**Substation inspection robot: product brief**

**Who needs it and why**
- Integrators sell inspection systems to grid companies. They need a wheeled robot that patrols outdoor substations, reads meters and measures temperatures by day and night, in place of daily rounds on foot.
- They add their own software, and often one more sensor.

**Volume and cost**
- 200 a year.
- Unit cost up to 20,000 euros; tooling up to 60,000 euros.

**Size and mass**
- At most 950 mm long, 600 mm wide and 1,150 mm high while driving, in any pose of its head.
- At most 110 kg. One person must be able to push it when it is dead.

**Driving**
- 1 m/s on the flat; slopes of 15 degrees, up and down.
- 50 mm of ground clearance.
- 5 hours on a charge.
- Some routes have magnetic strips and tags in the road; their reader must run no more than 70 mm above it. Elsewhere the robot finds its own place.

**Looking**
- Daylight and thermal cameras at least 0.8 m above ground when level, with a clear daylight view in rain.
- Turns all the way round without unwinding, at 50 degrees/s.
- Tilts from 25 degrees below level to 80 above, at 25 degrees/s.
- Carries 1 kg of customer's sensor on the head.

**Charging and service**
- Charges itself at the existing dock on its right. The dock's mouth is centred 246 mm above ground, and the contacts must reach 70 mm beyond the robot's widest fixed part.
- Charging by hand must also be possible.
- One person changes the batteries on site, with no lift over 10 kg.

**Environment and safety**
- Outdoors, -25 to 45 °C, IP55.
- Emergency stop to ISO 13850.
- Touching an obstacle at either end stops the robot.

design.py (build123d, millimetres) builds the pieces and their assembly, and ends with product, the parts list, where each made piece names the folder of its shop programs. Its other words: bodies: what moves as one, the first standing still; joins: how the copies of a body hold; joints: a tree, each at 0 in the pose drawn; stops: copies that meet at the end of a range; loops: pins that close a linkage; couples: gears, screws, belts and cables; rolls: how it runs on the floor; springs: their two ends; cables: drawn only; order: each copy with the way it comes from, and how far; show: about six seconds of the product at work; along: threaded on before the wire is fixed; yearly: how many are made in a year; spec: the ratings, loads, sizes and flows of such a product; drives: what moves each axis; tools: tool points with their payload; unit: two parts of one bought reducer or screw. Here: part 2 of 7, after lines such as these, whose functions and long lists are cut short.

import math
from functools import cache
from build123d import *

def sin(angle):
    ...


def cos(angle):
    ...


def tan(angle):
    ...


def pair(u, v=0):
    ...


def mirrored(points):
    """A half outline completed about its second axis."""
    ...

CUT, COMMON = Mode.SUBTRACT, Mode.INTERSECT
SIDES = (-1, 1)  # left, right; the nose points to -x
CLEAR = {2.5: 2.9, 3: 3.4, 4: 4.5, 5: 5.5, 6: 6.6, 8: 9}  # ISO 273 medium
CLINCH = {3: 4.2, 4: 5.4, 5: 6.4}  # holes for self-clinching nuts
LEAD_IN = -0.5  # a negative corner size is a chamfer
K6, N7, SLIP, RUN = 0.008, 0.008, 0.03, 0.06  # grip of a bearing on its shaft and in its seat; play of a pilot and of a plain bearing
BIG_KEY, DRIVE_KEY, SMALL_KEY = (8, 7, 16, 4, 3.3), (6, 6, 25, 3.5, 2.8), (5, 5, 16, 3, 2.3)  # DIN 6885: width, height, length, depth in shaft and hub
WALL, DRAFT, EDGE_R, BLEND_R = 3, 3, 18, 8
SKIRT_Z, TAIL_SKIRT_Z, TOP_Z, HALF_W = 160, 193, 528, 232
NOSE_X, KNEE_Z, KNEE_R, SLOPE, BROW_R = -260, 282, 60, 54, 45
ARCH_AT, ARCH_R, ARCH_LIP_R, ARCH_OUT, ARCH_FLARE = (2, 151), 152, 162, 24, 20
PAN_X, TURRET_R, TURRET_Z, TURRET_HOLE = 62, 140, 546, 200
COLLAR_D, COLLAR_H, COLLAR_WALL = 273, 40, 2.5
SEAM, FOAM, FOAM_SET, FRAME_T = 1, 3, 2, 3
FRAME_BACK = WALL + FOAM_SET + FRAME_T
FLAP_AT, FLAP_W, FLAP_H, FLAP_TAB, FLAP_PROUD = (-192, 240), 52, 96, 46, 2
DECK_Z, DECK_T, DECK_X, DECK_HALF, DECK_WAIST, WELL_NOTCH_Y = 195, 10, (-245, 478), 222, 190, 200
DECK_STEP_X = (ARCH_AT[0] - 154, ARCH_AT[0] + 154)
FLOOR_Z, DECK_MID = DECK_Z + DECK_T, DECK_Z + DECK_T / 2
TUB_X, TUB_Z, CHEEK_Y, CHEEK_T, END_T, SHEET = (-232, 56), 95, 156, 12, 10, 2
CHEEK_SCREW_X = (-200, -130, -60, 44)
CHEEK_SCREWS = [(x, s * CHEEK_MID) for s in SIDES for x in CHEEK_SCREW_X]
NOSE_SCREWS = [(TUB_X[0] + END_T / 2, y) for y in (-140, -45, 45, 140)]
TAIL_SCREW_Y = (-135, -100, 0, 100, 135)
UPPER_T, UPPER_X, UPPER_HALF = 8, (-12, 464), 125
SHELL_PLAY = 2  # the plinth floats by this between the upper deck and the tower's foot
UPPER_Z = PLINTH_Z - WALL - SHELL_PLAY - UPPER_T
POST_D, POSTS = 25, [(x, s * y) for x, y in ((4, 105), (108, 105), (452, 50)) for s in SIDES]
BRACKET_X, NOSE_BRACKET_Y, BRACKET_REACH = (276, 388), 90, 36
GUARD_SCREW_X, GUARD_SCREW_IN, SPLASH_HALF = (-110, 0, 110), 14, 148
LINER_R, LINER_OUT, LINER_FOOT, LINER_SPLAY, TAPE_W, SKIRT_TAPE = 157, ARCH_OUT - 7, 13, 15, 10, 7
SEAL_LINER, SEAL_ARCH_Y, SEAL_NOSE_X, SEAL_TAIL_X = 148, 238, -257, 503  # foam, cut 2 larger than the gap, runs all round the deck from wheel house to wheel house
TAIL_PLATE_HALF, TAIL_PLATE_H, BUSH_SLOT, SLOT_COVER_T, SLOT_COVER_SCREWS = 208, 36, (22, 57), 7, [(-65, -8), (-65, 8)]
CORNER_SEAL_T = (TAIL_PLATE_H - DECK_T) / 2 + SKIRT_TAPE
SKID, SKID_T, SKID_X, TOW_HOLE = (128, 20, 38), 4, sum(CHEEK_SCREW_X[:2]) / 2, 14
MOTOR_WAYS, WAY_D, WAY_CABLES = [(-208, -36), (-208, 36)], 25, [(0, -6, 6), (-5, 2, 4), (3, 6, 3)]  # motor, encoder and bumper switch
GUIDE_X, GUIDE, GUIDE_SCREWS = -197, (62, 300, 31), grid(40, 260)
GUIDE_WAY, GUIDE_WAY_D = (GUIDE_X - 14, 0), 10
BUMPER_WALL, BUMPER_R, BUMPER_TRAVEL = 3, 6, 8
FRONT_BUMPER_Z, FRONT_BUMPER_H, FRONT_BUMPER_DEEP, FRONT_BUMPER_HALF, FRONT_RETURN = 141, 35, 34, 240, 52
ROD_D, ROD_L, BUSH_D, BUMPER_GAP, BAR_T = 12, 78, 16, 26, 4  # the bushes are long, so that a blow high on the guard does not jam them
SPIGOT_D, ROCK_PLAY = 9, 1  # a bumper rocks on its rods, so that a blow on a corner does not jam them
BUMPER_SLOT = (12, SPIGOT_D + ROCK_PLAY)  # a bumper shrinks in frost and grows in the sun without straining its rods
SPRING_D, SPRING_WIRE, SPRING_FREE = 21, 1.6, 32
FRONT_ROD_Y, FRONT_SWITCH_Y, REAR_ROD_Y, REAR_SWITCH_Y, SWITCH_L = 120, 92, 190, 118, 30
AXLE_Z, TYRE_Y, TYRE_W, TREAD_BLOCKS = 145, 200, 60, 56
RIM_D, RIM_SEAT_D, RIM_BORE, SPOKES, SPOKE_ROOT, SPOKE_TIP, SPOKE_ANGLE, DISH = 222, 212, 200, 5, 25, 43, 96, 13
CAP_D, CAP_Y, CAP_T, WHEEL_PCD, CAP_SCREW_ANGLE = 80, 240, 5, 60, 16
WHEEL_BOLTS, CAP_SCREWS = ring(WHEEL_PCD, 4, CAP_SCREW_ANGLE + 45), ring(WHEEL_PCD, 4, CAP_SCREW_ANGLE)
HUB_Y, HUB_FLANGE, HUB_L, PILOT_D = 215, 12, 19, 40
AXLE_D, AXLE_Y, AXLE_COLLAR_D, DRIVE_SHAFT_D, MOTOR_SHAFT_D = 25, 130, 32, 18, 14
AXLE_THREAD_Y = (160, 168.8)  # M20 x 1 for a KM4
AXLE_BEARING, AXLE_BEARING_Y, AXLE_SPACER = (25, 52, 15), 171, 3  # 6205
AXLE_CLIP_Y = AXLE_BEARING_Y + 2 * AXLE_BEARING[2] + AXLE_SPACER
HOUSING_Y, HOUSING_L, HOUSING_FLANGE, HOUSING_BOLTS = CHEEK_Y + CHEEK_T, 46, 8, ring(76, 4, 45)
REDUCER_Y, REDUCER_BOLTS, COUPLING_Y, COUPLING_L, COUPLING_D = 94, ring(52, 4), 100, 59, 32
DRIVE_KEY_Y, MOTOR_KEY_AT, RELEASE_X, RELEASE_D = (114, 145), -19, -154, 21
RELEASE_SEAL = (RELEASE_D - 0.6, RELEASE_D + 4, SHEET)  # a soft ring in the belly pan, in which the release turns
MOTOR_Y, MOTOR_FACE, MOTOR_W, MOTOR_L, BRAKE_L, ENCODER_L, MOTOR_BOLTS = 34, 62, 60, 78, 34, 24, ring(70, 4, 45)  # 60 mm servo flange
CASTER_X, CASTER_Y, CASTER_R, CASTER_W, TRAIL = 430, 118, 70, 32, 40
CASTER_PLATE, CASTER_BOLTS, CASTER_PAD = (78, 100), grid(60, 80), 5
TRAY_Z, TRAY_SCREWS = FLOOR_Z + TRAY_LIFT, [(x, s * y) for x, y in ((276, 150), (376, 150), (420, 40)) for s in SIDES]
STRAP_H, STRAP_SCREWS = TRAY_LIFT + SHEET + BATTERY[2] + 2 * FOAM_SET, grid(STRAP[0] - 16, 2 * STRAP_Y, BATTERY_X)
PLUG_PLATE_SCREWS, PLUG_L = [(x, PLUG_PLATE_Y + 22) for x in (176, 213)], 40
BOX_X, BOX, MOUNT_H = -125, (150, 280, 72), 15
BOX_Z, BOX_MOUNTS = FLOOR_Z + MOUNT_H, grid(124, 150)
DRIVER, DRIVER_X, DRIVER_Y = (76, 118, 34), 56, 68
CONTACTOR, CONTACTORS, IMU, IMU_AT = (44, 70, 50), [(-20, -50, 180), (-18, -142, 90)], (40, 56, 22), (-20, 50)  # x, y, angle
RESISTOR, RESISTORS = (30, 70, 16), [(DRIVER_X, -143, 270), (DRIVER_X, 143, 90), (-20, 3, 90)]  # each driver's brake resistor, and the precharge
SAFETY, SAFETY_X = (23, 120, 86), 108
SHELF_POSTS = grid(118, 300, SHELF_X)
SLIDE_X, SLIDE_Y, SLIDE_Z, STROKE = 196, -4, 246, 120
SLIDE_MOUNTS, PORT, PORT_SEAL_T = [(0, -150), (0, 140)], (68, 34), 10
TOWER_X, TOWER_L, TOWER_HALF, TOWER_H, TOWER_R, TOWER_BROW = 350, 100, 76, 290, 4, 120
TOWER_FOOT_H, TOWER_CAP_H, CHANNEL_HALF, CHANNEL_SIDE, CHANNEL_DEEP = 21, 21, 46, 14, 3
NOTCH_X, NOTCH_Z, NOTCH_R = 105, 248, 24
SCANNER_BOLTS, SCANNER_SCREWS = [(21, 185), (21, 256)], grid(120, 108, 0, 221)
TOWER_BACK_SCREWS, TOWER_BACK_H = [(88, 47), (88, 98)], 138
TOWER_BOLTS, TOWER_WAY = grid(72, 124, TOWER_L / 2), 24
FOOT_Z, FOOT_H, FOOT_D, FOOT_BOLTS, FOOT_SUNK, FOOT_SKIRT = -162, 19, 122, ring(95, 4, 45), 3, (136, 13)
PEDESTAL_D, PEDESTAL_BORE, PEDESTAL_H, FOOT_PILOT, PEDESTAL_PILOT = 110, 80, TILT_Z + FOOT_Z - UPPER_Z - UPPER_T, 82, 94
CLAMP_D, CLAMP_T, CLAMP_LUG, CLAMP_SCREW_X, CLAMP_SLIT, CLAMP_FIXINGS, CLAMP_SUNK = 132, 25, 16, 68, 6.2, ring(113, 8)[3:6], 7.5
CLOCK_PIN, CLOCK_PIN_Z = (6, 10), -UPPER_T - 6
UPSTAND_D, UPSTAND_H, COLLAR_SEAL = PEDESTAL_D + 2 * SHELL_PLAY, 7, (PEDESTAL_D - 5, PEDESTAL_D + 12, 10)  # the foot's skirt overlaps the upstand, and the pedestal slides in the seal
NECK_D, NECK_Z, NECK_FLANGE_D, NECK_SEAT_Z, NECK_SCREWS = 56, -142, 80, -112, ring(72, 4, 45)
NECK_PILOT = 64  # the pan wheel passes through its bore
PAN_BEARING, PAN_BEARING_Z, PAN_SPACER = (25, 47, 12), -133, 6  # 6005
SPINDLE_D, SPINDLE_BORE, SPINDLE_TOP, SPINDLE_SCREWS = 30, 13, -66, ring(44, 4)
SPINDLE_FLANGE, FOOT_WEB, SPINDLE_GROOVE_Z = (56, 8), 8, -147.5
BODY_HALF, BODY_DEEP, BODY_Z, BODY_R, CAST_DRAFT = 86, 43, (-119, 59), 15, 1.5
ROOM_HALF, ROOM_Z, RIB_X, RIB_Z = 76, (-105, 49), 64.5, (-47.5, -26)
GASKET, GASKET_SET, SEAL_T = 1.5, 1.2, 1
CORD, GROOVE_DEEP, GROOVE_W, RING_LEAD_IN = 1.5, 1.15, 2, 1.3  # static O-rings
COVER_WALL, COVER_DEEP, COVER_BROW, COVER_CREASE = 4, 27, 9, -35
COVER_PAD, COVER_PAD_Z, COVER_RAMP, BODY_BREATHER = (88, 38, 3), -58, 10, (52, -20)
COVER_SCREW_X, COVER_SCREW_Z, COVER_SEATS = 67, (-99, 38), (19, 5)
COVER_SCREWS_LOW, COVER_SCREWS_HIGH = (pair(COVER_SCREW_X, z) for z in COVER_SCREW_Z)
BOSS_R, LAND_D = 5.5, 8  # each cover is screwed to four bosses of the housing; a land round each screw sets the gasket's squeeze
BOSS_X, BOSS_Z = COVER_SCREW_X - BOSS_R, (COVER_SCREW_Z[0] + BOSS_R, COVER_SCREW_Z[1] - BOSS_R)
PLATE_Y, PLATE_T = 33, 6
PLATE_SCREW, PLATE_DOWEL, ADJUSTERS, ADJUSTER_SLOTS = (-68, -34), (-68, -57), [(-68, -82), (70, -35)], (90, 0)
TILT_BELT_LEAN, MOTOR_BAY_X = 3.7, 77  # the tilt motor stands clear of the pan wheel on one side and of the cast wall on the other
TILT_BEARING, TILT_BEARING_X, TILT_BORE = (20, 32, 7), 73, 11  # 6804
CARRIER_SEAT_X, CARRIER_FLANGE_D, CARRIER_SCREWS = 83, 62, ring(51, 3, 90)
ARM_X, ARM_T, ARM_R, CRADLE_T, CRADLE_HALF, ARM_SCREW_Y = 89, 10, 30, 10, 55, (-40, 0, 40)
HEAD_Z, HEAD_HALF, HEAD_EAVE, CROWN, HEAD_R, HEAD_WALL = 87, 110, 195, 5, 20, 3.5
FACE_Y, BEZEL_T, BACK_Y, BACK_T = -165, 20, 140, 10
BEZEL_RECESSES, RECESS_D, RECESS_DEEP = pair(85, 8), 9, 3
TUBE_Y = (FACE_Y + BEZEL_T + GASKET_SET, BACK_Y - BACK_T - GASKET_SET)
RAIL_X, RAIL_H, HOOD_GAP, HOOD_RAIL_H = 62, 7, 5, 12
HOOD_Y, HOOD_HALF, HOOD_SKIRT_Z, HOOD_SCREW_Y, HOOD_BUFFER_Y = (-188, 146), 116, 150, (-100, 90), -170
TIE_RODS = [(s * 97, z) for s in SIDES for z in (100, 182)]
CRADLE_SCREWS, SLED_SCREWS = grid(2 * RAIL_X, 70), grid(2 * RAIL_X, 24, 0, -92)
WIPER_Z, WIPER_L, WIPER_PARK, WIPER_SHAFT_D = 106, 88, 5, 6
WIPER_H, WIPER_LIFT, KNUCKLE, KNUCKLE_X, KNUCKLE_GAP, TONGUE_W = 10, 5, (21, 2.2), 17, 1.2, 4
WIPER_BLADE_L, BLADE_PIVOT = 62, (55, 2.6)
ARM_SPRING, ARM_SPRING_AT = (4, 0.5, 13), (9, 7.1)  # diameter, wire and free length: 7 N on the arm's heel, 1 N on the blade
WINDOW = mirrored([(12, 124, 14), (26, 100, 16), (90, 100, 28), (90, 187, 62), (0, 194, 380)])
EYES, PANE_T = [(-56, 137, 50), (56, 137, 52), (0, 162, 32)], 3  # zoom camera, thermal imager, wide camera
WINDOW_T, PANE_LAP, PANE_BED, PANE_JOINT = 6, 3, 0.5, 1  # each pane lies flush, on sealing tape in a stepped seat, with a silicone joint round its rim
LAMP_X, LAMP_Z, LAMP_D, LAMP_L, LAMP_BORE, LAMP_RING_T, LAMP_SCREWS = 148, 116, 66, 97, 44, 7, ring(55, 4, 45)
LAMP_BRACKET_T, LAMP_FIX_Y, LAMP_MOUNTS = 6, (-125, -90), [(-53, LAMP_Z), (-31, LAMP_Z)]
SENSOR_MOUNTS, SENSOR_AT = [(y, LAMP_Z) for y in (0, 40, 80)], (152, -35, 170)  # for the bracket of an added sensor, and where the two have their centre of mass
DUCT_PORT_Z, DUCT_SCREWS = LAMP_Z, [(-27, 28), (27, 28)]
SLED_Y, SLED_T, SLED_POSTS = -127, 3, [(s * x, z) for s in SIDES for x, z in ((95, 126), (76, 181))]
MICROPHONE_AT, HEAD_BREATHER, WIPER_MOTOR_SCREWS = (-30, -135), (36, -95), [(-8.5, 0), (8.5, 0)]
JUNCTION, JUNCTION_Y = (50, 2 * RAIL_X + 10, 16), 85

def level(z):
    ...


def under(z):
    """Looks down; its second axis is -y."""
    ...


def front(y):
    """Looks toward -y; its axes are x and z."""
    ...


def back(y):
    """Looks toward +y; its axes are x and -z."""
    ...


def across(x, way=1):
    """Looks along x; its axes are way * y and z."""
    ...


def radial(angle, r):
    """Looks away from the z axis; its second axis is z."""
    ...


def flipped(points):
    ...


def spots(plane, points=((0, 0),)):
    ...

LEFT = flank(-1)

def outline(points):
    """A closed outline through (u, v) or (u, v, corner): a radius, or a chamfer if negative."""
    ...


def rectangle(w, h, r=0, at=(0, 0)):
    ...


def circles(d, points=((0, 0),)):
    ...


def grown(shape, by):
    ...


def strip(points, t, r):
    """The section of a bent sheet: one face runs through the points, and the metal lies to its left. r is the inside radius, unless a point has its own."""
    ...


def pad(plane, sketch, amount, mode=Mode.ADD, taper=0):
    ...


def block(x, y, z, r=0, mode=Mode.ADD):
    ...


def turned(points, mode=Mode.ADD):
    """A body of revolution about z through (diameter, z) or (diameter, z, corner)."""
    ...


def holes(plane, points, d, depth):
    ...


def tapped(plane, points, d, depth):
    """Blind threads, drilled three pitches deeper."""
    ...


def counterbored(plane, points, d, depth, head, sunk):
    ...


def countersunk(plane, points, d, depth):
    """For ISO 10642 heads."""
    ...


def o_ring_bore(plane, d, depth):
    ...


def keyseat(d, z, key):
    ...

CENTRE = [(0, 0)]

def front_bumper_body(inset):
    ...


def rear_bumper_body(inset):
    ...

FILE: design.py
def hollow_bumper(body, rod_y):
    with BuildPart() as part:
        add(body(0))
        add(body(BUMPER_WALL), mode=CUT)
        for at in pair(rod_y):
            pad(across(0), rectangle(*BUMPER_SLOT, BUMPER_SLOT[1] / 2, at), -10, CUT)
        holes(across(-10), pair(rod_y), 16, 40)
    return part.part


def make_front_bumper():
    return hollow_bumper(front_bumper_body, FRONT_ROD_Y)


def make_rear_bumper():
    return hollow_bumper(rear_bumper_body, REAR_ROD_Y)


# Wheels; z = 0 is the face that lies on the hub

WHEEL_Y = HUB_Y + HUB_FLANGE
WHEEL_T, RIM_Z = CAP_Y - WHEEL_Y, (TYRE_Y + 4 - WHEEL_Y, TYRE_Y + TYRE_W - WHEEL_Y)


def spoke_flutes():
    """Both ends of the ball's centre for the flute along each edge of each spoke."""
    ends = []
    for k in range(SPOKES):
        for side in SIDES:
            line = []
            for share in (0.08, 0.88):
                x, y = (CAP_D + share * (RIM_BORE - CAP_D)) / 2, side * ((SPOKE_ROOT + share * (SPOKE_TIP - SPOKE_ROOT)) / 2 - 4)
                rise = DISH * (2 * math.hypot(x, y) - CAP_D - 2) / (RIM_BORE - CAP_D - 2)
                line.append(Vector(x, y, WHEEL_T + rise + 1.2).rotate(Axis.Z, k * 360 / SPOKES))
            ends.append(line)
    return ends


def make_wheel():
    inner, outer = RIM_Z
    with BuildPart() as part:
        turned([(PILOT_D, 0, LEAD_IN), (RIM_BORE, 0, 1), (RIM_BORE, inner, LEAD_IN), (RIM_SEAT_D, inner, -1), (RIM_SEAT_D, outer - 5), (RIM_D, outer - 5), (RIM_D, outer, 2),
                (RIM_BORE + 6, outer, 2), (RIM_BORE, WHEEL_T + DISH, 1), (CAP_D + 2, WHEEL_T), (PILOT_D, WHEEL_T)])
        with BuildSketch(level(-2)) as windows:
            Circle(RIM_BORE / 2 - 1.5)
            Circle(CAP_D / 2 + 1.5, mode=CUT)
            with PolarLocations(0, SPOKES):
                Polygon((CAP_D / 2 - 4, -SPOKE_ROOT / 2), (RIM_BORE / 2, -SPOKE_TIP / 2), (RIM_BORE / 2, SPOKE_TIP / 2), (CAP_D / 2 - 4, SPOKE_ROOT / 2), align=None, mode=CUT)
            fillet(windows.vertices(), 5.5)
        extrude(amount=outer + 2, mode=CUT)
        add([Plane(start, z_dir=end - start) * capsule(4, round((end - start).length, 3)) for start, end in spoke_flutes()], mode=CUT)
        counterbored(level(WHEEL_T), WHEEL_BOLTS, 8, WHEEL_T, 14, 8.5)
        holes(level(WHEEL_T), CAP_SCREWS, 4, WHEEL_T)
    return part.part


@cache
def capsule(d, length):
    with BuildPart() as part:
        turned([(0, -d / 2), (d, -d / 2, d / 2), (d, length + d / 2, d / 2), (0, length + d / 2)])
    return part.part


def make_wheel_cap():
    with BuildPart() as part:
        turned([(0, 0), (CAP_D, 0), (CAP_D, CAP_T, 2), (0, CAP_T)])
        counterbored(level(CAP_T), CAP_SCREWS, 4, CAP_T, 11, 2.5)
    return part.part


def make_tyre():
    inner, outer, d = RIM_Z[0] - 4, RIM_Z[1], 2 * AXLE_Z
    with BuildPart() as part:
        turned([(RIM_SEAT_D, inner + 4), (d - 44, inner, 30), (d, inner + 3, 13), (d, outer - 3, 13), (d - 44, outer, 30), (RIM_D + 1, outer - 3), (RIM_D + 1, outer - 5), (RIM_SEAT_D, outer - 5)])
        for z in (inner + 22, outer - 22):
            turned([(d - 6, z - 1.5), (d + 2, z - 1.5), (d + 2, z + 1.5), (d - 6, z + 1.5)], CUT)
        for z, start in ((inner, 0), (outer - 17, 180 / TREAD_BLOCKS)):
            with BuildSketch(level(z)):
                with PolarLocations(AXLE_Z, TREAD_BLOCKS, start):
                    Rectangle(16, 4)
            extrude(amount=17, mode=CUT)
    return part.part


# Tower; its origin is the middle of its front wall's lower edge

def make_tower():
    edge = [(TOWER_L, 0), (TOWER_L, NOTCH_Z - NOTCH_R - 12), (NOTCH_X + 2, NOTCH_Z - NOTCH_R), (NOTCH_X - NOTCH_R, NOTCH_Z - NOTCH_R, NOTCH_R),
            (NOTCH_X - NOTCH_R, NOTCH_Z + NOTCH_R, NOTCH_R), (TOWER_BROW, NOTCH_Z + NOTCH_R), (TOWER_BROW, 0)]
    side = [(TOWER_BROW, TOWER_HALF), (0, TOWER_HALF), (0, CHANNEL_HALF), (CHANNEL_DEEP, CHANNEL_HALF - CHANNEL_SIDE)]
    with BuildPart() as part:
        pad(Plane.XY, strip(side + flipped(side[::-1]), SHEET, TOWER_R), TOWER_H)
        pad(front(TOWER_HALF), outline(edge), 2 * TOWER_HALF, CUT)
        holes(front(-TOWER_HALF), SCANNER_BOLTS, CLEAR[6], 2 * TOWER_HALF)
        holes(front(-TOWER_HALF), TOWER_BACK_SCREWS, CLEAR[3], 2 * TOWER_HALF)
        holes(across(0, -1), SCANNER_SCREWS, CLEAR[4], SHEET)
    return part.part


def make_tower_back():
    half = TOWER_HALF - SHEET
    with BuildPart() as part:
        pad(level(1), strip([(TOWER_L - 20, -half), (TOWER_L, -half), (TOWER_L, half), (TOWER_L - 20, half)], SHEET, SHEET), TOWER_BACK_H)
        holes(front(-TOWER_HALF), TOWER_BACK_SCREWS, CLINCH[3], 2 * TOWER_HALF)
    return part.part


def tower_foot_casting(stock):
    middle = (TOWER_L / 2 + 3, 0)
    with BuildPart() as part:
        spread = 2 * stock * tan(12)
        pad(level(-TOWER_FOOT_H - stock), rectangle(TOWER_L + 30 + spread, 2 * TOWER_HALF + 22 + spread, 9 + spread / 2, middle), TOWER_FOOT_H + 2 * stock, taper=12)
        spread = 2 * stock * tan(3)
        pad(level(-TOWER_FOOT_H - stock), rectangle(84 - spread, 104 - spread, 12 - spread / 2, middle), TOWER_FOOT_H + 2 * stock, CUT, taper=-3)
    return part.part


def make_tower_foot():
    with BuildPart() as part:
        add(tower_foot_casting(0))
        holes(Plane.XY, TOWER_BOLTS, CLEAR[6], TOWER_FOOT_H)
    return part.part


def make_tower_cap():
    with BuildPart() as part:
        block((-2, TOWER_BROW + 2), (-TOWER_HALF - 2, TOWER_HALF + 2), (-4, TOWER_CAP_H - 4), 8)
        chamfer(part.edges().group_by(Axis.Z)[-1], 6)
        block((-0.2, TOWER_BROW + 0.2), (-TOWER_HALF - 0.2, TOWER_HALF + 0.2), (-4, 0), 6, CUT)
        block((TOWER_BROW - 10, TOWER_BROW + 2), (-TOWER_HALF - 0.2, TOWER_HALF + 0.2), (-4, 0), mode=CUT)
        block((4, TOWER_BROW - 4), (4 - TOWER_HALF, TOWER_HALF - 4), (0, TOWER_CAP_H - 7), 4, CUT)
    return part.part


# Pan body; its origin is where the pan and tilt axes cross

BODY_H, BODY_MID = BODY_Z[1] - BODY_Z[0], (0, sum(BODY_Z) / 2)
RIM_IN = BODY_DEEP * tan(CAST_DRAFT)


def head_foot_blank():
    seat, floor, (skirt, flare) = SPINDLE_FLANGE[0], FOOT_H - SPINDLE_FLANGE[1], FOOT_SKIRT
    with BuildPart() as part:
        turned([(58, -3, LEAD_IN), (FOOT_PILOT - 2 * RUN, -3, LEAD_IN), (FOOT_PILOT - 2 * RUN, 0), (skirt, 0), (skirt, 2), (FOOT_D, flare, 10), (FOOT_D, FOOT_H, 1.5),
                (seat + 2 * RING_LEAD_IN * tan(30), FOOT_H), (seat, FOOT_H - RING_LEAD_IN), (seat, floor), (SPINDLE_D, floor, LEAD_IN), (SPINDLE_D, floor - FOOT_WEB, LEAD_IN), (58, floor - FOOT_WEB)])
    return part.part


FOOT_GROOVE = (PEDESTAL_D, UPSTAND_D + 2 * (COLLAR_WALL + SHELL_PLAY), UPSTAND_H + 0.5)


def make_head_foot():
    with BuildPart() as part:
        add(head_foot_blank())
        add(sleeve(*FOOT_GROOVE), mode=CUT)
        counterbored(level(FOOT_H), FOOT_BOLTS, 8, FOOT_H, 14, FOOT_SUNK)
        holes(level(FOOT_H - SPINDLE_FLANGE[1]), SPINDLE_SCREWS, CLEAR[5], FOOT_WEB)
    return part.part


def pan_housing_casting(stock):
    low = [(BOSS_X, ROOM_Z[0], 3), (BOSS_X, BOSS_Z[0], 4), (MOTOR_BAY_X, BOSS_Z[0], 3)]
    high = mirrored([(ROOM_HALF, RIB_Z[1], 3), (ROOM_HALF, BOSS_Z[1], 3), (BOSS_X, BOSS_Z[1], 4), (BOSS_X, ROOM_Z[1], 3)])
    room = outline([*low, (MOTOR_BAY_X, RIB_Z[0], 3), (RIB_X, RIB_Z[0], 4), (RIB_X, RIB_Z[1], 4), *high, (-BOSS_X, RIB_Z[1], 4), (-BOSS_X, ROOM_Z[0], 3)])
    with BuildPart() as part:
        pad(front(0), rectangle(2 * BODY_HALF, BODY_H, BODY_R, BODY_MID), BODY_DEEP + stock, taper=CAST_DRAFT)
        pad(front(0), room, BODY_DEEP + stock, CUT, taper=-CAST_DRAFT)
        mirror(about=Plane.XZ)
    return part.part


def gear_plate_outline(gap):
    """It passes between the housing's corner bosses."""
    x, wall = BOSS_X - 1 + gap, ROOM_HALF - 1.5 + gap
    low, high = ([(x, end + s * (gap - 1.5), 3.5 + gap), (x, boss + s * (gap - 1), 5.5 - gap), (wall, boss + s * (gap - 1), 3.5 + gap)] for s, end, boss in zip(SIDES, ROOM_Z, BOSS_Z))
    return outline(mirrored(low + high[::-1]))


def make_pan_housing():
    with BuildPart() as part:
        add(pan_housing_casting(0))
        pad(front(-PLATE_Y), gear_plate_outline(1), 20, CUT)
        pad(front(PLATE_Y), gear_plate_outline(1), -20, CUT)
        for plane, turn in ((front(0), list), (back(0), flipped)):
            tapped(plane.offset(PLATE_Y), turn([PLATE_SCREW, *ADJUSTERS]), 4, 13)
            holes(plane.offset(PLATE_Y), turn([PLATE_DOWEL]), 4, 8)
            tapped(plane.offset(BODY_DEEP), turn(COVER_SCREWS_LOW + COVER_SCREWS_HIGH), 4, 11)
        for side in SIDES:
            seat = across(side * CARRIER_SEAT_X, side)
            pad(seat, circles(CARRIER_FLANGE_D + 2), 10, CUT)
            o_ring_bore(seat, PILOT_D, 12)
            holes(seat, CARRIER_SCREWS, 4, 10)
        pad(under(NECK_SEAT_Z), circles(NECK_FLANGE_D + 1), 10, CUT)
        o_ring_bore(under(NECK_SEAT_Z), NECK_PILOT, 10)
        holes(under(NECK_SEAT_Z), NECK_SCREWS, 4, 10)
        holes(under(BODY_Z[0]), flipped([BODY_BREATHER]), 5, 16)
    return part.part


def cover_body(inset, stock):
    lean, low, high = 6, BODY_Z[0] + RIM_IN, BODY_Z[1] - RIM_IN
    less = RIM_IN + inset - stock * tan(lean)
    with BuildPart() as part:
        pad(level(-stock), rectangle(2 * (BODY_HALF - less), BODY_H - 2 * less, BODY_R + 2 - less, BODY_MID), COVER_DEEP + stock + 1, taper=lean)
        side = [(low - 5, -10), (high + 5, -10), (high + 5, COVER_BROW - 1 - inset), (COVER_CREASE, COVER_DEEP - inset, 40), (low - 5, COVER_DEEP - inset)]
        pad(across(-100), outline(side), 200, COMMON)
        crown = [f for f in part.faces() if f.normal_at().Z > 0.8]
        fillet([e for f in crown for e in f.edges() if abs(e.center().X) > 1 or abs(e.center().Y - COVER_CREASE) > 30], 7 - inset)
    return part.part


def pan_cover_body(stock):
    """The slope of its upper half runs on into the raised pad."""
    (w, h, rise), base = COVER_PAD, COVER_DEEP - 1
    with BuildPart() as part:
        pad(level(base), rectangle(w, h + COVER_RAMP, 4, (0, COVER_PAD_Z + COVER_RAMP / 2)), rise + 1, taper=15)
        pad(across(-w), outline([(BODY_Z[0], base), (COVER_CREASE + 2, base), (COVER_CREASE - 2 - 2 * COVER_RAMP, base + 2 * rise + 2), (BODY_Z[0], base + 2 * rise + 2)]), 2 * w, COMMON)
        add(cover_body(0, stock))
    return part.part


def pan_cover_room(stock):
    with BuildPart() as part:
        add(cover_body(COVER_WALL, stock))
        with Locations(*spots(level(-5), COVER_SCREWS_LOW + COVER_SCREWS_HIGH)):
            Cone(6, 9, 35, align=(Align.CENTER, Align.CENTER, Align.MIN), mode=CUT)
        pad(level(COVER_DEEP - COVER_WALL - 1), rectangle(COVER_PAD[0] - 8, COVER_PAD[1] - 8, 4, (0, COVER_PAD_Z)), COVER_PAD[2] + 1, taper=15)
    return part.part


def make_pan_cover():
    with BuildPart() as part:
        add(pan_cover_body(0))
        add(pan_cover_room(0), mode=CUT)
        pad(Plane.XY, circles(LAND_D, COVER_SCREWS_LOW + COVER_SCREWS_HIGH), -GASKET_SET)
        for points, seat in zip((COVER_SCREWS_LOW, COVER_SCREWS_HIGH), COVER_SEATS):
            counterbored(level(COVER_DEEP + 1), points, 4, COVER_DEEP + 1 + GASKET_SET, 10, COVER_DEEP + 1 - seat)
    return part.part


def make_tilt_arm():
    """Lies flat: x is the head's depth and y its height."""
    with BuildPart() as part:
        pad(Plane.XY, outline(mirrored([(ARM_R - 8, -ARM_R, 7), (ARM_R - 8, 6, 20), (CRADLE_HALF, HEAD_Z - 22, 10), (CRADLE_HALF, HEAD_Z)])), ARM_T)
        holes(level(ARM_T), CENTRE, TILT_BEARING[0], ARM_T)
        block((-1.6, 1.6), (-ARM_R, 0), (0, ARM_T), mode=CUT)
        holes(level(ARM_T), [(y, HEAD_Z - CRADLE_T / 2) for y in ARM_SCREW_Y], CLEAR[5], ARM_T)
        holes(level(ARM_T), DUCT_SCREWS, 3, ARM_T)
        holes(across(ARM_R - 8), [(-17, ARM_T / 2)], 5, 2 * ARM_R)
        holes(across(ARM_R - 8), [(-17, ARM_T / 2)], CLEAR[5], ARM_R - 8)
        holes(across(ARM_R - 8), [(0, ARM_T / 2)], 5, ARM_R - 12)
    return part.part


def make_cable_duct():
    arm, wall, top = -ARM_X - ARM_T, -HEAD_HALF, DUCT_PORT_Z + 15
    with BuildPart() as part:
        pad(front(20), outline([(arm, -20), (arm - 14, -17, 6), (wall - 19, HEAD_Z + 6, 20), (wall - 19, top, 8), (wall, top), (wall, HEAD_Z + 6), (arm, 38)]), 40)
        pad(front(17), outline([(arm + 1, -14), (arm - 12, -14, 4), (wall - 17, HEAD_Z + 6, 18), (wall - 17, top - 2, 6), (wall + 1, top - 2), (wall + 1, DUCT_PORT_Z - 9),
                                (wall - 2, DUCT_PORT_Z - 9), (wall - 2, HEAD_Z + 6), (arm - 2, 38), (arm - 2, 16), (arm + 1, 16)]), 34, CUT)
        for y, z in DUCT_SCREWS:
            pad(across(arm), rectangle(16, 12, 3, (y - math.copysign(2, y), z)), -3)
        holes(across(arm), DUCT_SCREWS, CLEAR[3], 3)
    return part.part


# Camera head; its origin is on the tilt axis

RIDGE_Z = HEAD_EAVE + HEAD_HALF * tan(CROWN)


def head_section(inset=0):
    half, ridge = HEAD_HALF - inset, RIDGE_Z - inset / cos(CROWN)
    return outline(mirrored([(half, HEAD_Z + inset, HEAD_R - inset), (half, ridge - half * tan(CROWN), HEAD_R - inset), (0, ridge, 550 - inset)]))


def roof(side, lift):
    """The slope of the roof over one rail."""
    return Plane((side * RAIL_X, 0, RIDGE_Z - RAIL_X * tan(CROWN)), (cos(CROWN), 0, -side * sin(CROWN)), (side * sin(CROWN), 0, cos(CROWN))).offset(lift)


def tube_section():
    with BuildSketch() as sketch:
        add(head_section())
        add(head_section(HEAD_WALL), mode=CUT)
        for side in SIDES:
            add(rectangle(14, RAIL_H - 1, 1, (side * RAIL_X, HEAD_Z + (RAIL_H + 1) / 2)))
            add(rectangle(6, 14, 1, (side * (HEAD_HALF - 4), LAMP_Z)))
            with Locations(Location((side * RAIL_X, RIDGE_Z - RAIL_X * tan(CROWN)), -side * CROWN)):
                add(rectangle(10, HOOD_RAIL_H, 1, (0, HOOD_GAP - HOOD_RAIL_H / 2)))
    return sketch.sketch

def make_camera_tube():
    with BuildPart() as part:
        pad(front(TUBE_Y[1]), tube_section(), TUBE_Y[1] - TUBE_Y[0])
        holes(level(HEAD_Z + RAIL_H), CRADLE_SCREWS, 5, RAIL_H)
        holes(level(HEAD_Z + RAIL_H), pair(RAIL_X, JUNCTION_Y) + SLED_SCREWS, CLEAR[4], RAIL_H)
        holes(level(HEAD_Z + HEAD_WALL), [MICROPHONE_AT], 10, HEAD_WALL)
        holes(level(HEAD_Z + HEAD_WALL), [HEAD_BREATHER], 5, HEAD_WALL)
        holes(across(HEAD_HALF), LAMP_MOUNTS, 4, 2 * HEAD_HALF)
        holes(across(HEAD_HALF), SENSOR_MOUNTS, 4, 8)
        holes(across(-HEAD_HALF, -1), [(0, DUCT_PORT_Z)], TILT_BORE, 10)
        holes(across(HEAD_HALF), [(LAMP_FIX_Y[1] + 15, LAMP_Z)], 6.5, 2 * HEAD_HALF)
        for side in SIDES:
            tapped(roof(side, HOOD_GAP), [(0, y) for y in HOOD_SCREW_Y], 4, 7.5)
    return part.part


def make_bezel():
    """Lies on its back, with y as the head's height."""
    with BuildPart() as part:
        pad(Plane.XY, head_section(), BEZEL_T)
        fillet(part.edges().group_by(Axis.Z)[-1], 6)
        pad(level(BEZEL_T), outline(WINDOW), -WINDOW_T, CUT)
        pad(Plane.XY, grown(outline(WINDOW), -3), BEZEL_T, CUT)
        holes(level(BEZEL_T), [(0, WIPER_Z)], 12, BEZEL_T)
        holes(front(HEAD_Z), BEZEL_RECESSES, RECESS_D, RECESS_DEEP)
        tapped(under(0), flipped(TIE_RODS + SLED_POSTS), 4, 10)
    return part.part


def make_window_plate():
    with BuildPart() as part:
        pad(Plane.XY, grown(outline(WINDOW), -0.3), WINDOW_T)
        for x, z, d in EYES:
            holes(level(WINDOW_T), [(x, z)], d - 2 * PANE_LAP, WINDOW_T)
            holes(level(WINDOW_T), [(x, z)], d + 2 * PANE_JOINT, PANE_T + PANE_BED)
    return part.part


def pane_gasket(k):
    return sleeve(EYES[k][2] - 2 * PANE_LAP, EYES[k][2] + 1.5 * PANE_JOINT, PANE_BED)


def pane_joint(k):
    return sleeve(EYES[k][2], EYES[k][2] + 2 * PANE_JOINT, PANE_T)


def make_head_back():
    with BuildPart() as part:
        pad(Plane.XY, head_section(), BACK_T)
        fillet(part.edges().group_by(Axis.Z)[-1], 5)
        pad(Plane.XY, rectangle(2 * HEAD_HALF - 40, 88, 12, (0, (HEAD_Z + HEAD_EAVE) / 2)), BACK_T - 3, CUT)
        holes(level(BACK_T), TIE_RODS, CLEAR[4], BACK_T)
    return part.part


def make_hood():
    ridge = RIDGE_Z + HOOD_GAP / cos(CROWN)
    eave = ridge - (HOOD_HALF - 4) * tan(CROWN)
    section = [(-HOOD_HALF - 4, HOOD_SKIRT_Z), (4 - HOOD_HALF, eave), (0, ridge, 555), (HOOD_HALF - 4, eave), (HOOD_HALF + 4, HOOD_SKIRT_Z)]
    with BuildPart() as part:
        pad(front(HOOD_Y[1]), strip(section, SHEET, 18), HOOD_Y[1] - HOOD_Y[0])
        pad(across(-130), outline([(HOOD_Y[0] - 1, eave - 17), (HOOD_Y[0] + 36, HOOD_SKIRT_Z - 1), (HOOD_Y[0] - 1, HOOD_SKIRT_Z - 1)]), 260, CUT)
        for side in SIDES:
            holes(roof(side, HOOD_GAP + SHEET), [(0, y) for y in HOOD_SCREW_Y], CLEAR[4] + 0.3, SHEET)
    return part.part


LAMP_FACE_Y = FACE_Y + LAMP_RING_T + GASKET_SET
LAMP_FLAT = LAMP_X - HEAD_HALF - LAMP_BRACKET_T


def make_lamp_can():
    """Its mouth is at z = 0, and its flat looks along +x."""
    with BuildPart() as part:
        turned([(0, -LAMP_L), (LAMP_D, -LAMP_L, 10), (LAMP_D, 0, LEAD_IN), (LAMP_BORE, 0, LEAD_IN), (LAMP_BORE, 8 - LAMP_L), (0, 8 - LAMP_L)])
        block((LAMP_FLAT, LAMP_D), (-20, 20), (-LAMP_L, 0), mode=CUT)
        tapped(Plane.XY, LAMP_SCREWS, 3, 8)
        holes(across(LAMP_FLAT), [(0, LAMP_FACE_Y - y) for y in LAMP_FIX_Y], 4, 14)
        holes(across(LAMP_FLAT), [(0, LAMP_FACE_Y - LAMP_FIX_Y[1] - 15)], 6.5, 14)
    return part.part


def make_lamp_gasket():
    with BuildPart() as part:
        add(sleeve(LAMP_BORE - 2, LAMP_D - 2, GASKET))
        holes(level(GASKET), LAMP_SCREWS, CLEAR[3], GASKET)
    return part.part


def make_lamp_ring():
    with BuildPart() as part:
        turned([(LAMP_BORE + 2, 0), (LAMP_D, 0, LEAD_IN), (LAMP_D, LAMP_RING_T, 2), (38, LAMP_RING_T, -1.5), (38, PANE_T), (LAMP_BORE + 2, PANE_T)])
        counterbored(level(LAMP_RING_T), LAMP_SCREWS, 3, LAMP_RING_T, 6, 3.5)
    return part.part


def make_wiper_hub():
    """Like the arm and the blade, it points along +x, with z = 0 at the arm's underside."""
    with BuildPart() as part:
        pad(Plane.XY, circles(16), WIPER_H)
        block((0, KNUCKLE_X), (-5, 5), (0, WIPER_H))
        block((KNUCKLE_X, KNUCKLE[0] + 3), (-TONGUE_W / 2, TONGUE_W / 2), (0, 2 * KNUCKLE[1]))
        holes(level(WIPER_H), CENTRE, WIPER_SHAFT_D, WIPER_H)
        holes(level(WIPER_H), CENTRE, 8.5, 2)
        holes(across(-8, -1), [(0, 4)], 3, 8)
        holes(front(-5), [KNUCKLE], 2.05, 10)
        holes(across(KNUCKLE_X), [(0, ARM_SPRING_AT[1])], ARM_SPRING[0] + 0.2, KNUCKLE_X - ARM_SPRING_AT[0])
    return part.part


def make_wiper_arm():
    heel, half = KNUCKLE_X + KNUCKLE_GAP, TONGUE_W / 2 + 0.1
    with BuildPart() as part:
        block((heel, 29), (-5, 5), (0, WIPER_H))
        block((29, 68), (-4.5, 4.5), (0, 8))
        fillet(part.edges().filter_by(Axis.Z).group_by(Axis.X)[-1], 1.5)
        pad(Plane.XY, outline([(66, -3), (WIPER_L, -2.5, 2), (WIPER_L, 2.5, 2), (66, 3)]), 5)
        for span in ((0, KNUCKLE[0] + 5.5), (BLADE_PIVOT[0] - 7, BLADE_PIVOT[0] + 7)):
            block(span, (-half, half), (0, 5.2), 2, CUT)
        holes(front(-5), [KNUCKLE], 2, 10)
        holes(front(-5), [BLADE_PIVOT], 3, 10)
    return part.part


def make_wiper_spring():  # drawn as the room that its coils take
    d, wire, _ = ARM_SPRING
    return sleeve(d - 2 * wire, d, KNUCKLE_X + KNUCKLE_GAP - ARM_SPRING_AT[0])


# Frame

SIDE_WALL_Y = HALF_W - (FLOOR_Z - SKIRT_Z) * tan(DRAFT) - WALL / cos(DRAFT) - 0.1
NOSE_WALL_X = NOSE_X + (FLOOR_Z - SKIRT_Z) * tan(DRAFT) + FRAME_BACK / cos(DRAFT) + 0.1
BRACKETS = [Location((x, s * SIDE_WALL_Y, FLOOR_Z), 90 + s * 90) for s in SIDES for x in BRACKET_X] + [Location((NOSE_WALL_X, s * NOSE_BRACKET_Y, FLOOR_Z), -90) for s in SIDES]
BRACKET_SCREWS = [tuple((at * Pos(0, BRACKET_REACH)).position)[:2] for at in BRACKETS]
GUARD_SCREWS = [(ARCH_AT[0] + x, s * (DECK_WAIST - GUARD_SCREW_IN)) for s in SIDES for x in GUARD_SCREW_X]
CASTER_SCREWS = [(CASTER_X + x, s * CASTER_Y + y) for s in SIDES for x, y in CASTER_BOLTS]
SLOT_SCREWS = [(DECK_X[1] + x, s * REAR_ROD_Y + y) for s in SIDES for x, y in SLOT_COVER_SCREWS]
MOUNTS = [(BOX_X + x, y) for x, y in BOX_MOUNTS] + [(SLIDE_X + x, SLIDE_Y + y) for x, y in SLIDE_MOUNTS]


def ears(size, at=(0, 0)):
    """The two screws in the flanges of a boxed unit."""
    return [(at[0], at[1] + s * (size[1] / 2 - 5)) for s in SIDES]


def on_deck(units):
    return [Location((x, y, FLOOR_Z), angle) for x, y, angle in units]


DECK_UNITS = [(DRIVER, [(DRIVER_X, s * DRIVER_Y, 0) for s in SIDES]), (CONTACTOR, CONTACTORS), (IMU, [(*IMU_AT, 0)]), (RESISTOR, RESISTORS), (SAFETY, [(SAFETY_X, 0, 0)])]
DECK_UNIT_SCREWS = [tuple((at * Pos(*p)).position)[:2] for size, units in DECK_UNITS for at in on_deck(units) for p in ears(size)]


def deck_outline():
    slots = [p for y, (w, deep) in ((REAR_ROD_Y, BUSH_SLOT), (REAR_SWITCH_Y, (14, 23)))
             for p in ((y + w / 2, DECK_X[1]), (y + w / 2, DECK_X[1] - deep, 4), (y - w / 2, DECK_X[1] - deep, 4), (y - w / 2, DECK_X[1]))]
    waist = [(DECK_HALF, DECK_STEP_X[0], 6), (DECK_WAIST, DECK_STEP_X[0], 3), (DECK_WAIST, DECK_STEP_X[1], 3), (DECK_HALF, DECK_STEP_X[1], 6)]
    plan = mirrored([(DECK_HALF, DECK_X[0], 14), *waist, (DECK_HALF, DECK_X[1], 6), *slots])
    plan[-2:] = [(-WELL_NOTCH_Y, DECK_STEP_X[0], 3), (-WELL_NOTCH_Y, DECK_X[0], 3)]
    return outline([(p[1], p[0], *p[2:]) for p in plan])


def make_deck():
    top = level(DECK_T)
    with BuildPart() as part:
        pad(Plane.XY, deck_outline(), DECK_T)
        holes(top, MOTOR_WAYS, WAY_D, DECK_T)
        holes(top, [GUIDE_WAY], GUIDE_WAY_D, DECK_T)
        countersunk(top, CHEEK_SCREWS + NOSE_SCREWS, 6, DECK_T)
        holes(top, POSTS, CLEAR[8], DECK_T)
        holes(top, BRACKET_SCREWS, CLEAR[6], DECK_T)
        holes(top, TRAY_SCREWS, CLEAR[5], DECK_T)
        holes(top, CASTER_SCREWS, 8, DECK_T)
        holes(top, MOUNTS + SHELF_POSTS + GUARD_SCREWS + STRAP_SCREWS, 5, DECK_T)
        holes(top, DECK_UNIT_SCREWS + SLOT_SCREWS, 4, DECK_T)
        tapped(across(DECK_X[1]), [(y, DECK_T / 2) for y in TAIL_SCREW_Y], 5, 12)
    return part.part


def seal_end(way):
    """Where a seal ends in the flare of the wheel arch, ahead of the tyre (-1) or behind it (1)."""
    return [(ARCH_AT[0] + way * u, y) for u, y in ((SEAL_LINER, DECK_WAIST - 1), (SEAL_LINER, SEAL_ARCH_Y), (SEAL_LINER + 10, SEAL_ARCH_Y), (SEAL_LINER + 12.5, SEAL_ARCH_Y - 6), (SEAL_LINER + 17.5, DECK_HALF + SKIRT_TAPE))]


def deck_seal(points):
    with BuildPart() as part:
        pad(level(-DECK_T / 2), outline(points), DECK_T)
        pad(level(-DECK_T / 2), deck_outline(), DECK_T, CUT)
    return part.part


def seal_corner(inset):
    """Between the tail plate's end and the shell, which leans in above the deck."""
    x, y = SEAL_TAIL_X - inset, DECK_HALF + SKIRT_TAPE - inset
    return [(DECK_X[1], y), (x, y, EDGE_R - 1), (x, TAIL_PLATE_HALF), (DECK_X[1], TAIL_PLATE_HALF)]


def make_side_seal():
    return deck_seal([*seal_end(1), *seal_corner(0)[1:], (DECK_STEP_X[1] + 10, DECK_WAIST - 1)])


def make_corner_seal():
    with BuildPart() as part:
        pad(level(-CORNER_SEAL_T / 2), outline(seal_corner(1)), CORNER_SEAL_T)
    return part.part


def make_nose_seal():
    """It steps round the panel's frame and the socket's well."""
    edge, frame, well = DECK_HALF + SKIRT_TAPE, DECK_X[0] - SKIRT_TAPE, FLAP_W / 2 + 2
    corner = [(SEAL_NOSE_X, edge, EDGE_R - 1), (SEAL_NOSE_X, WELL_NOTCH_Y + 1), (frame, WELL_NOTCH_Y + 1)]
    notch = [(FLAP_AT[0] + u, -y) for u, y in mirrored([(-well, edge), (-well, WELL_NOTCH_Y + SKIRT_TAPE)])]
    return deck_seal([*seal_end(-1), *corner, *[(x, -y, *r) for x, y, *r in corner[::-1]], *notch, *flipped(seal_end(-1))[::-1]])


def make_slot_cover():
    """Shuts a bumper bush's slot from below; its open end lies on the tail plate."""
    w, deep = BUSH_SLOT
    with BuildPart() as part:
        block((-deep - 16, 0), (-w / 2 - 5, w / 2 + 5), (-SLOT_COVER_T, 0))
        fillet(part.edges().filter_by(Axis.Z).group_by(Axis.X)[0], 4)
        block((-deep, 10), (-w / 2, w / 2), (SHEET - SLOT_COVER_T, 0), 4, CUT)
        holes(Plane.XY, SLOT_COVER_SCREWS, CLEAR[4], SLOT_COVER_T)
    return part.part


def make_cheek():
    """The axle runs along z; turned over, it serves the other side."""
    half = AXLE_Z - TUB_Z
    with BuildPart() as part:
        pad(Plane.XY, outline([(TUB_X[0] + END_T, -half), (TUB_X[1], -half, 3), (TUB_X[1], half, 3), (TUB_X[0] + END_T, half)]), CHEEK_T)
        holes(level(CHEEK_T), CENTRE, PILOT_D, CHEEK_T)
        counterbored(level(CHEEK_T), REDUCER_BOLTS, 5, CHEEK_T, 9.5, 5.5)
        holes(level(CHEEK_T), HOUSING_BOLTS, 6, CHEEK_T)
        tapped(front(-half), [(x, CHEEK_T / 2) for x in CHEEK_SCREW_X], 6, 17)
        tapped(back(half), [(x, -CHEEK_T / 2) for x in CHEEK_SCREW_X], 6, 17)
    return part.part


def end_plate(half, low, high, rod_y, switch_y):
    pad(Plane.XY, rectangle(2 * half, high - low, 2, (0, (low + high) / 2)), END_T)
    holes(level(END_T), pair(rod_y), BUSH_D, END_T)
    holes(level(END_T), pair(switch_y), 8, END_T)


def make_nose_plate():
    with BuildPart() as part:
        end_plate(HOUSING_Y, TUB_Z - FRONT_BUMPER_Z, DECK_Z - FRONT_BUMPER_Z, FRONT_ROD_Y, FRONT_SWITCH_Y)
        tapped(back(DECK_Z - FRONT_BUMPER_Z), [(y, -END_T / 2) for _, y in NOSE_SCREWS], 6, 17)
    return part.part


def make_tail_plate():
    with BuildPart() as part:
        end_plate(TAIL_PLATE_HALF, -TAIL_PLATE_H / 2, TAIL_PLATE_H / 2, REAR_ROD_Y, REAR_SWITCH_Y)
        holes(level(END_T), [(y, 0) for y in TAIL_SCREW_Y], CLEAR[5], END_T)
    return part.part


def make_belly_pan():
    with BuildPart() as part:
        pad(front(HOUSING_Y), strip([(TUB_X[0], -SHEET), (TUB_X[1] + SHEET + 0.3, -SHEET), (TUB_X[1] + SHEET + 0.3, DECK_Z - TUB_Z - 0.5)], SHEET, SHEET), 2 * HOUSING_Y)
        holes(Plane.XY, CHEEK_SCREWS, CLEAR[6], SHEET)
        holes(Plane.XY, [(GUIDE_X + x, y) for x, y in GUIDE_SCREWS], CLINCH[4], SHEET)
        holes(Plane.XY, [GUIDE_WAY], 14, SHEET)
        holes(Plane.XY, [(RELEASE_X, s * MOTOR_Y) for s in SIDES], RELEASE_SEAL[1], SHEET)
    return part.part


def make_skid():
    """It meets the road before the guide sensor does, and takes a tow hook."""
    length, reach, deep = SKID
    with BuildPart() as part:
        pad(across(-length / 2), strip([(10, 0), (-reach, 0), (-reach, -deep)], SKID_T, SKID_T), length)
        fillet(part.edges().filter_by(Axis.Y).group_by(Axis.Z)[0], 12)
        holes(Plane.XY, [(x - SKID_X, 0) for x in CHEEK_SCREW_X[:2]], CLEAR[6], SKID_T)
        holes(front(-reach), [(0, TOW_HOLE - deep)], TOW_HOLE, SKID_T)
    return part.part


def make_splash_guard():
    arch = Plane(Pos(-ARCH_AT[0], DECK_WAIST, -FLOOR_Z) * LEFT.location)
    with BuildPart() as part:
        pad(across(-SPLASH_HALF), strip([(125 * tan(DRAFT), 125), (0, 0), (24, 0)], SHEET, SHEET), 2 * SPLASH_HALF)
        pad(arch, circles(2 * LINER_R + 10, [ARCH_AT]), -100, COMMON)
        holes(level(SHEET), [(x, GUARD_SCREW_IN) for x in GUARD_SCREW_X], CLEAR[5], SHEET)
    return part.part


def arch_band(r, t, foot):
    """An arc over the tyre, with a straight leg at each end."""
    apex = r / sin(LINER_SPLAY)
    return strip(mirrored([((apex - foot) * tan(LINER_SPLAY), foot), (0, apex)]), t, r - t)


def make_arch_liner():
    guard = LEFT.to_local_coords(Vector(0, -DECK_WAIST, FLOOR_Z)).Z
    with BuildPart() as part:
        pad(level(guard), arch_band(LINER_R, SHEET, LINER_FOOT), LINER_OUT - guard)
    return part.part


def make_arch_seal():
    with BuildPart() as part:
        pad(level(LINER_OUT), arch_band(LINER_R + SKIRT_TAPE, SKIRT_TAPE, 3 * LINER_FOOT), -TAPE_W)
    return part.part


def tape(length, width, t):
    with BuildPart() as part:
        pad(Plane.XY, rectangle(length, width), t)
    return part.part


def make_shell_bracket():
    with BuildPart() as part:
        pad(across(-28), strip([(20 * tan(DRAFT), 20), (0, 0), (BRACKET_REACH + 9, 0)], FRAME_T, 4), 56)
        holes(level(FRAME_T), [(0, BRACKET_REACH)], CLINCH[5], FRAME_T)
    return part.part


def make_post():
    length = UPPER_Z - FLOOR_Z
    with BuildPart() as part:
        turned([(0, 0), (POST_D, 0, LEAD_IN), (POST_D, length, LEAD_IN), (0, length)])
        tapped(level(length), CENTRE, 8, 19)
        tapped(under(0), CENTRE, 8, 19)
    return part.part


def make_upper_deck():
    top = level(UPPER_T)
    with BuildPart() as part:
        block(UPPER_X, (-UPPER_HALF, UPPER_HALF), (0, UPPER_T), 20)
        countersunk(top, POSTS, 8, UPPER_T)
        holes(top, [(PAN_X + x, y) for x, y in CLAMP_FIXINGS], 6, UPPER_T)
        holes(top, [(PAN_X, 0)], PEDESTAL_PILOT + 1, UPPER_T)
        pad(top, rectangle(16, 9, 3, (PAN_X + PEDESTAL_PILOT / 2, 0)), -UPPER_T, CUT)
        holes(top, PLUG_PLATE_SCREWS, 5, UPPER_T)
        holes(top, [(TOWER_X + TOWER_L / 2, 0)], TOWER_WAY, UPPER_T)
        holes(top, [(TOWER_X + x, y) for x, y in TOWER_BOLTS], 6, UPPER_T)
    return part.part


def make_pedestal():
    spigot, end = PEDESTAL_PILOT - RUN, -UPPER_T - CLAMP_T
    with BuildPart() as part:
        turned([(PEDESTAL_BORE, end), (spigot, end, -1.5), (spigot, 0), (PEDESTAL_D, 0, -2.5), (PEDESTAL_D, PEDESTAL_H, LEAD_IN),
                (FOOT_PILOT, PEDESTAL_H, LEAD_IN), (FOOT_PILOT, PEDESTAL_H - 4), (PEDESTAL_BORE, PEDESTAL_H - 4)])
        tapped(level(PEDESTAL_H), FOOT_BOLTS, 8, 19)
        holes(across(PEDESTAL_PILOT / 2), [(0, CLOCK_PIN_Z)], *CLOCK_PIN)
    return part.part


def pedestal_clamp_blank():
    """z = 0 lies against the upper deck."""
    with BuildPart() as part:
        with BuildSketch() as plan:
            Circle(CLAMP_D / 2)
            add(rectangle(24, 2 * CLAMP_LUG, 0, (CLAMP_SCREW_X, 0)))
            add(rectangle(36, 40, 4.5, (CLAMP_SCREW_X + 6, CLAMP_LUG + 20)), mode=CUT)
            add(rectangle(36, 40, 4.5, (CLAMP_SCREW_X + 6, -CLAMP_LUG - 20)), mode=CUT)
            fillet(plan.vertices().group_by(Axis.X)[-1], 3)
        extrude(amount=CLAMP_T)
        holes(level(CLAMP_T), CENTRE, PEDESTAL_PILOT, CLAMP_T)
        counterbored(level(CLAMP_T), CLAMP_FIXINGS, 6, CLAMP_T, 11, CLAMP_SUNK)
    return part.part


def make_pedestal_clamp():
    screw = [(CLAMP_SCREW_X, -CLAMP_T / 2)]
    with BuildPart() as part:
        add(pedestal_clamp_blank())
        block((0, CLAMP_D), (-CLAMP_SLIT / 2, CLAMP_SLIT / 2), (0, CLAMP_T), mode=CUT)
        holes(back(CLAMP_LUG), screw, 8, 2 * CLAMP_LUG)
        holes(back(CLAMP_LUG), screw, CLEAR[8], CLAMP_LUG)
    return part.part


# Bumper guides

def bumper_bar(rod_y):
    with BuildPart() as part:
        pad(Plane.XY, rectangle(2 * rod_y + 26, 22, 3), BAR_T)
        holes(level(BAR_T), pair(rod_y), SPIGOT_D + ROCK_PLAY, BAR_T)
    return part.part


def make_front_bar():
    return bumper_bar(FRONT_ROD_Y)


def make_rear_bar():
    return bumper_bar(REAR_ROD_Y)


def make_bumper_bush():
    with BuildPart() as part:
        turned([(ROD_D, BUMPER_TRAVEL, -0.3), (BUSH_D, BUMPER_TRAVEL, LEAD_IN), (BUSH_D, BUMPER_GAP - 2), (24, BUMPER_GAP - 2), (24, BUMPER_GAP), (BUSH_D + 0.06, BUMPER_GAP),
                (BUSH_D + 0.06, ROD_L, LEAD_IN), (ROD_D, ROD_L, LEAD_IN)])
    return part.part


def make_bumper_rod():
    d, end = ROD_D - 0.1, -BAR_T - BUMPER_WALL
    with BuildPart() as part:
        turned([(0, end), (SPIGOT_D, end, -0.3), (SPIGOT_D, ROCK_PLAY), (d, ROCK_PLAY, -0.2), (d, ROD_L), (17, ROD_L), (17, ROD_L + 4, LEAD_IN), (0, ROD_L + 4)])
        tapped(under(end), CENTRE, 5, 13)
    return part.part


# Wheel drive; z is the distance from the robot's middle

def make_bell():
    with BuildPart() as part:
        turned([(PILOT_D, REDUCER_Y, LEAD_IN), (68, REDUCER_Y, LEAD_IN), (68, CHEEK_Y, LEAD_IN), (PILOT_D - SLIP, CHEEK_Y), (PILOT_D - SLIP, CHEEK_Y + 4, LEAD_IN),
                (35, CHEEK_Y + 4), (35, REDUCER_Y + 4), (PILOT_D, REDUCER_Y + 4)])
        holes(level(CHEEK_Y), REDUCER_BOLTS, CLEAR[5], CHEEK_Y - REDUCER_Y)
        holes(radial(45, 35), [(0, DRIVE_KEY_Y[0])], 14, 70)  # the key reaches the coupling through these
    return part.part


def make_axle_housing():
    bore, end, flange = AXLE_BEARING[1], HOUSING_Y + HOUSING_L, HOUSING_Y + HOUSING_FLANGE
    with BuildPart() as part:
        turned([(35, HOUSING_Y - 4), (PILOT_D - SLIP, HOUSING_Y - 4, LEAD_IN), (PILOT_D - SLIP, HOUSING_Y), (90, HOUSING_Y, LEAD_IN), (90, flange, LEAD_IN), (63, flange, 1), (63, end, -1),
                (bore, end, LEAD_IN), (bore, AXLE_BEARING_Y), (45, AXLE_BEARING_Y), (45, AXLE_BEARING_Y - 0.6), (35, AXLE_BEARING_Y - 0.6)])
        pad(level(AXLE_CLIP_Y), circles(55), 2.15, CUT)  # DIN 472
        holes(level(flange), HOUSING_BOLTS, CLEAR[6], HOUSING_FLANGE)
    return part.part


def make_axle():
    stub, (start, relief), seat, end = DRIVE_SHAFT_D - SLIP, AXLE_THREAD_Y, AXLE_BEARING_Y + 0.3, HUB_Y + HUB_L - 0.4
    with BuildPart() as part:
        turned([(0, AXLE_Y), (stub, AXLE_Y, LEAD_IN), (stub, start), (20, start, -0.7), (20, relief), (18.4, relief), (18.4, seat), (AXLE_D + K6, seat, LEAD_IN), (AXLE_D + K6, AXLE_CLIP_Y),
                (AXLE_COLLAR_D, AXLE_CLIP_Y, -0.3), (AXLE_COLLAR_D, HUB_Y, -0.8), (AXLE_D - SLIP, HUB_Y), (AXLE_D - SLIP, end, LEAD_IN), (0, end)])
        keyseat(DRIVE_SHAFT_D, DRIVE_KEY_Y[1], DRIVE_KEY)
        keyseat(AXLE_D, HUB_Y + HUB_L / 2, BIG_KEY)
        tapped(level(end), CENTRE, 8, 17)
    return part.part


def sleeve(bore, d, length, edge=0):
    with BuildPart() as part:
        turned([(bore, 0, edge), (d, 0, edge), (d, length, edge), (bore, length, edge)])
    return part.part


def make_axle_inner_spacer():
    return sleeve(25.2, 31, AXLE_SPACER, -0.3)


def make_axle_nut_washer():
    return sleeve(20.1, 32, AXLE_SPACER, -0.3)


def make_axle_outer_spacer():
    return sleeve(45, 51.8, AXLE_SPACER, -0.3)


def make_pan_inner_spacer():
    return sleeve(25.2, 31, PAN_SPACER, -0.3)


def make_pan_outer_spacer():
    return sleeve(41, 46.8, PAN_SPACER, -0.3)


def make_bumper_spring():  # drawn as the room that its coils take
    return sleeve(SPRING_D - 2 * SPRING_WIRE, SPRING_D, BUMPER_GAP - 2)
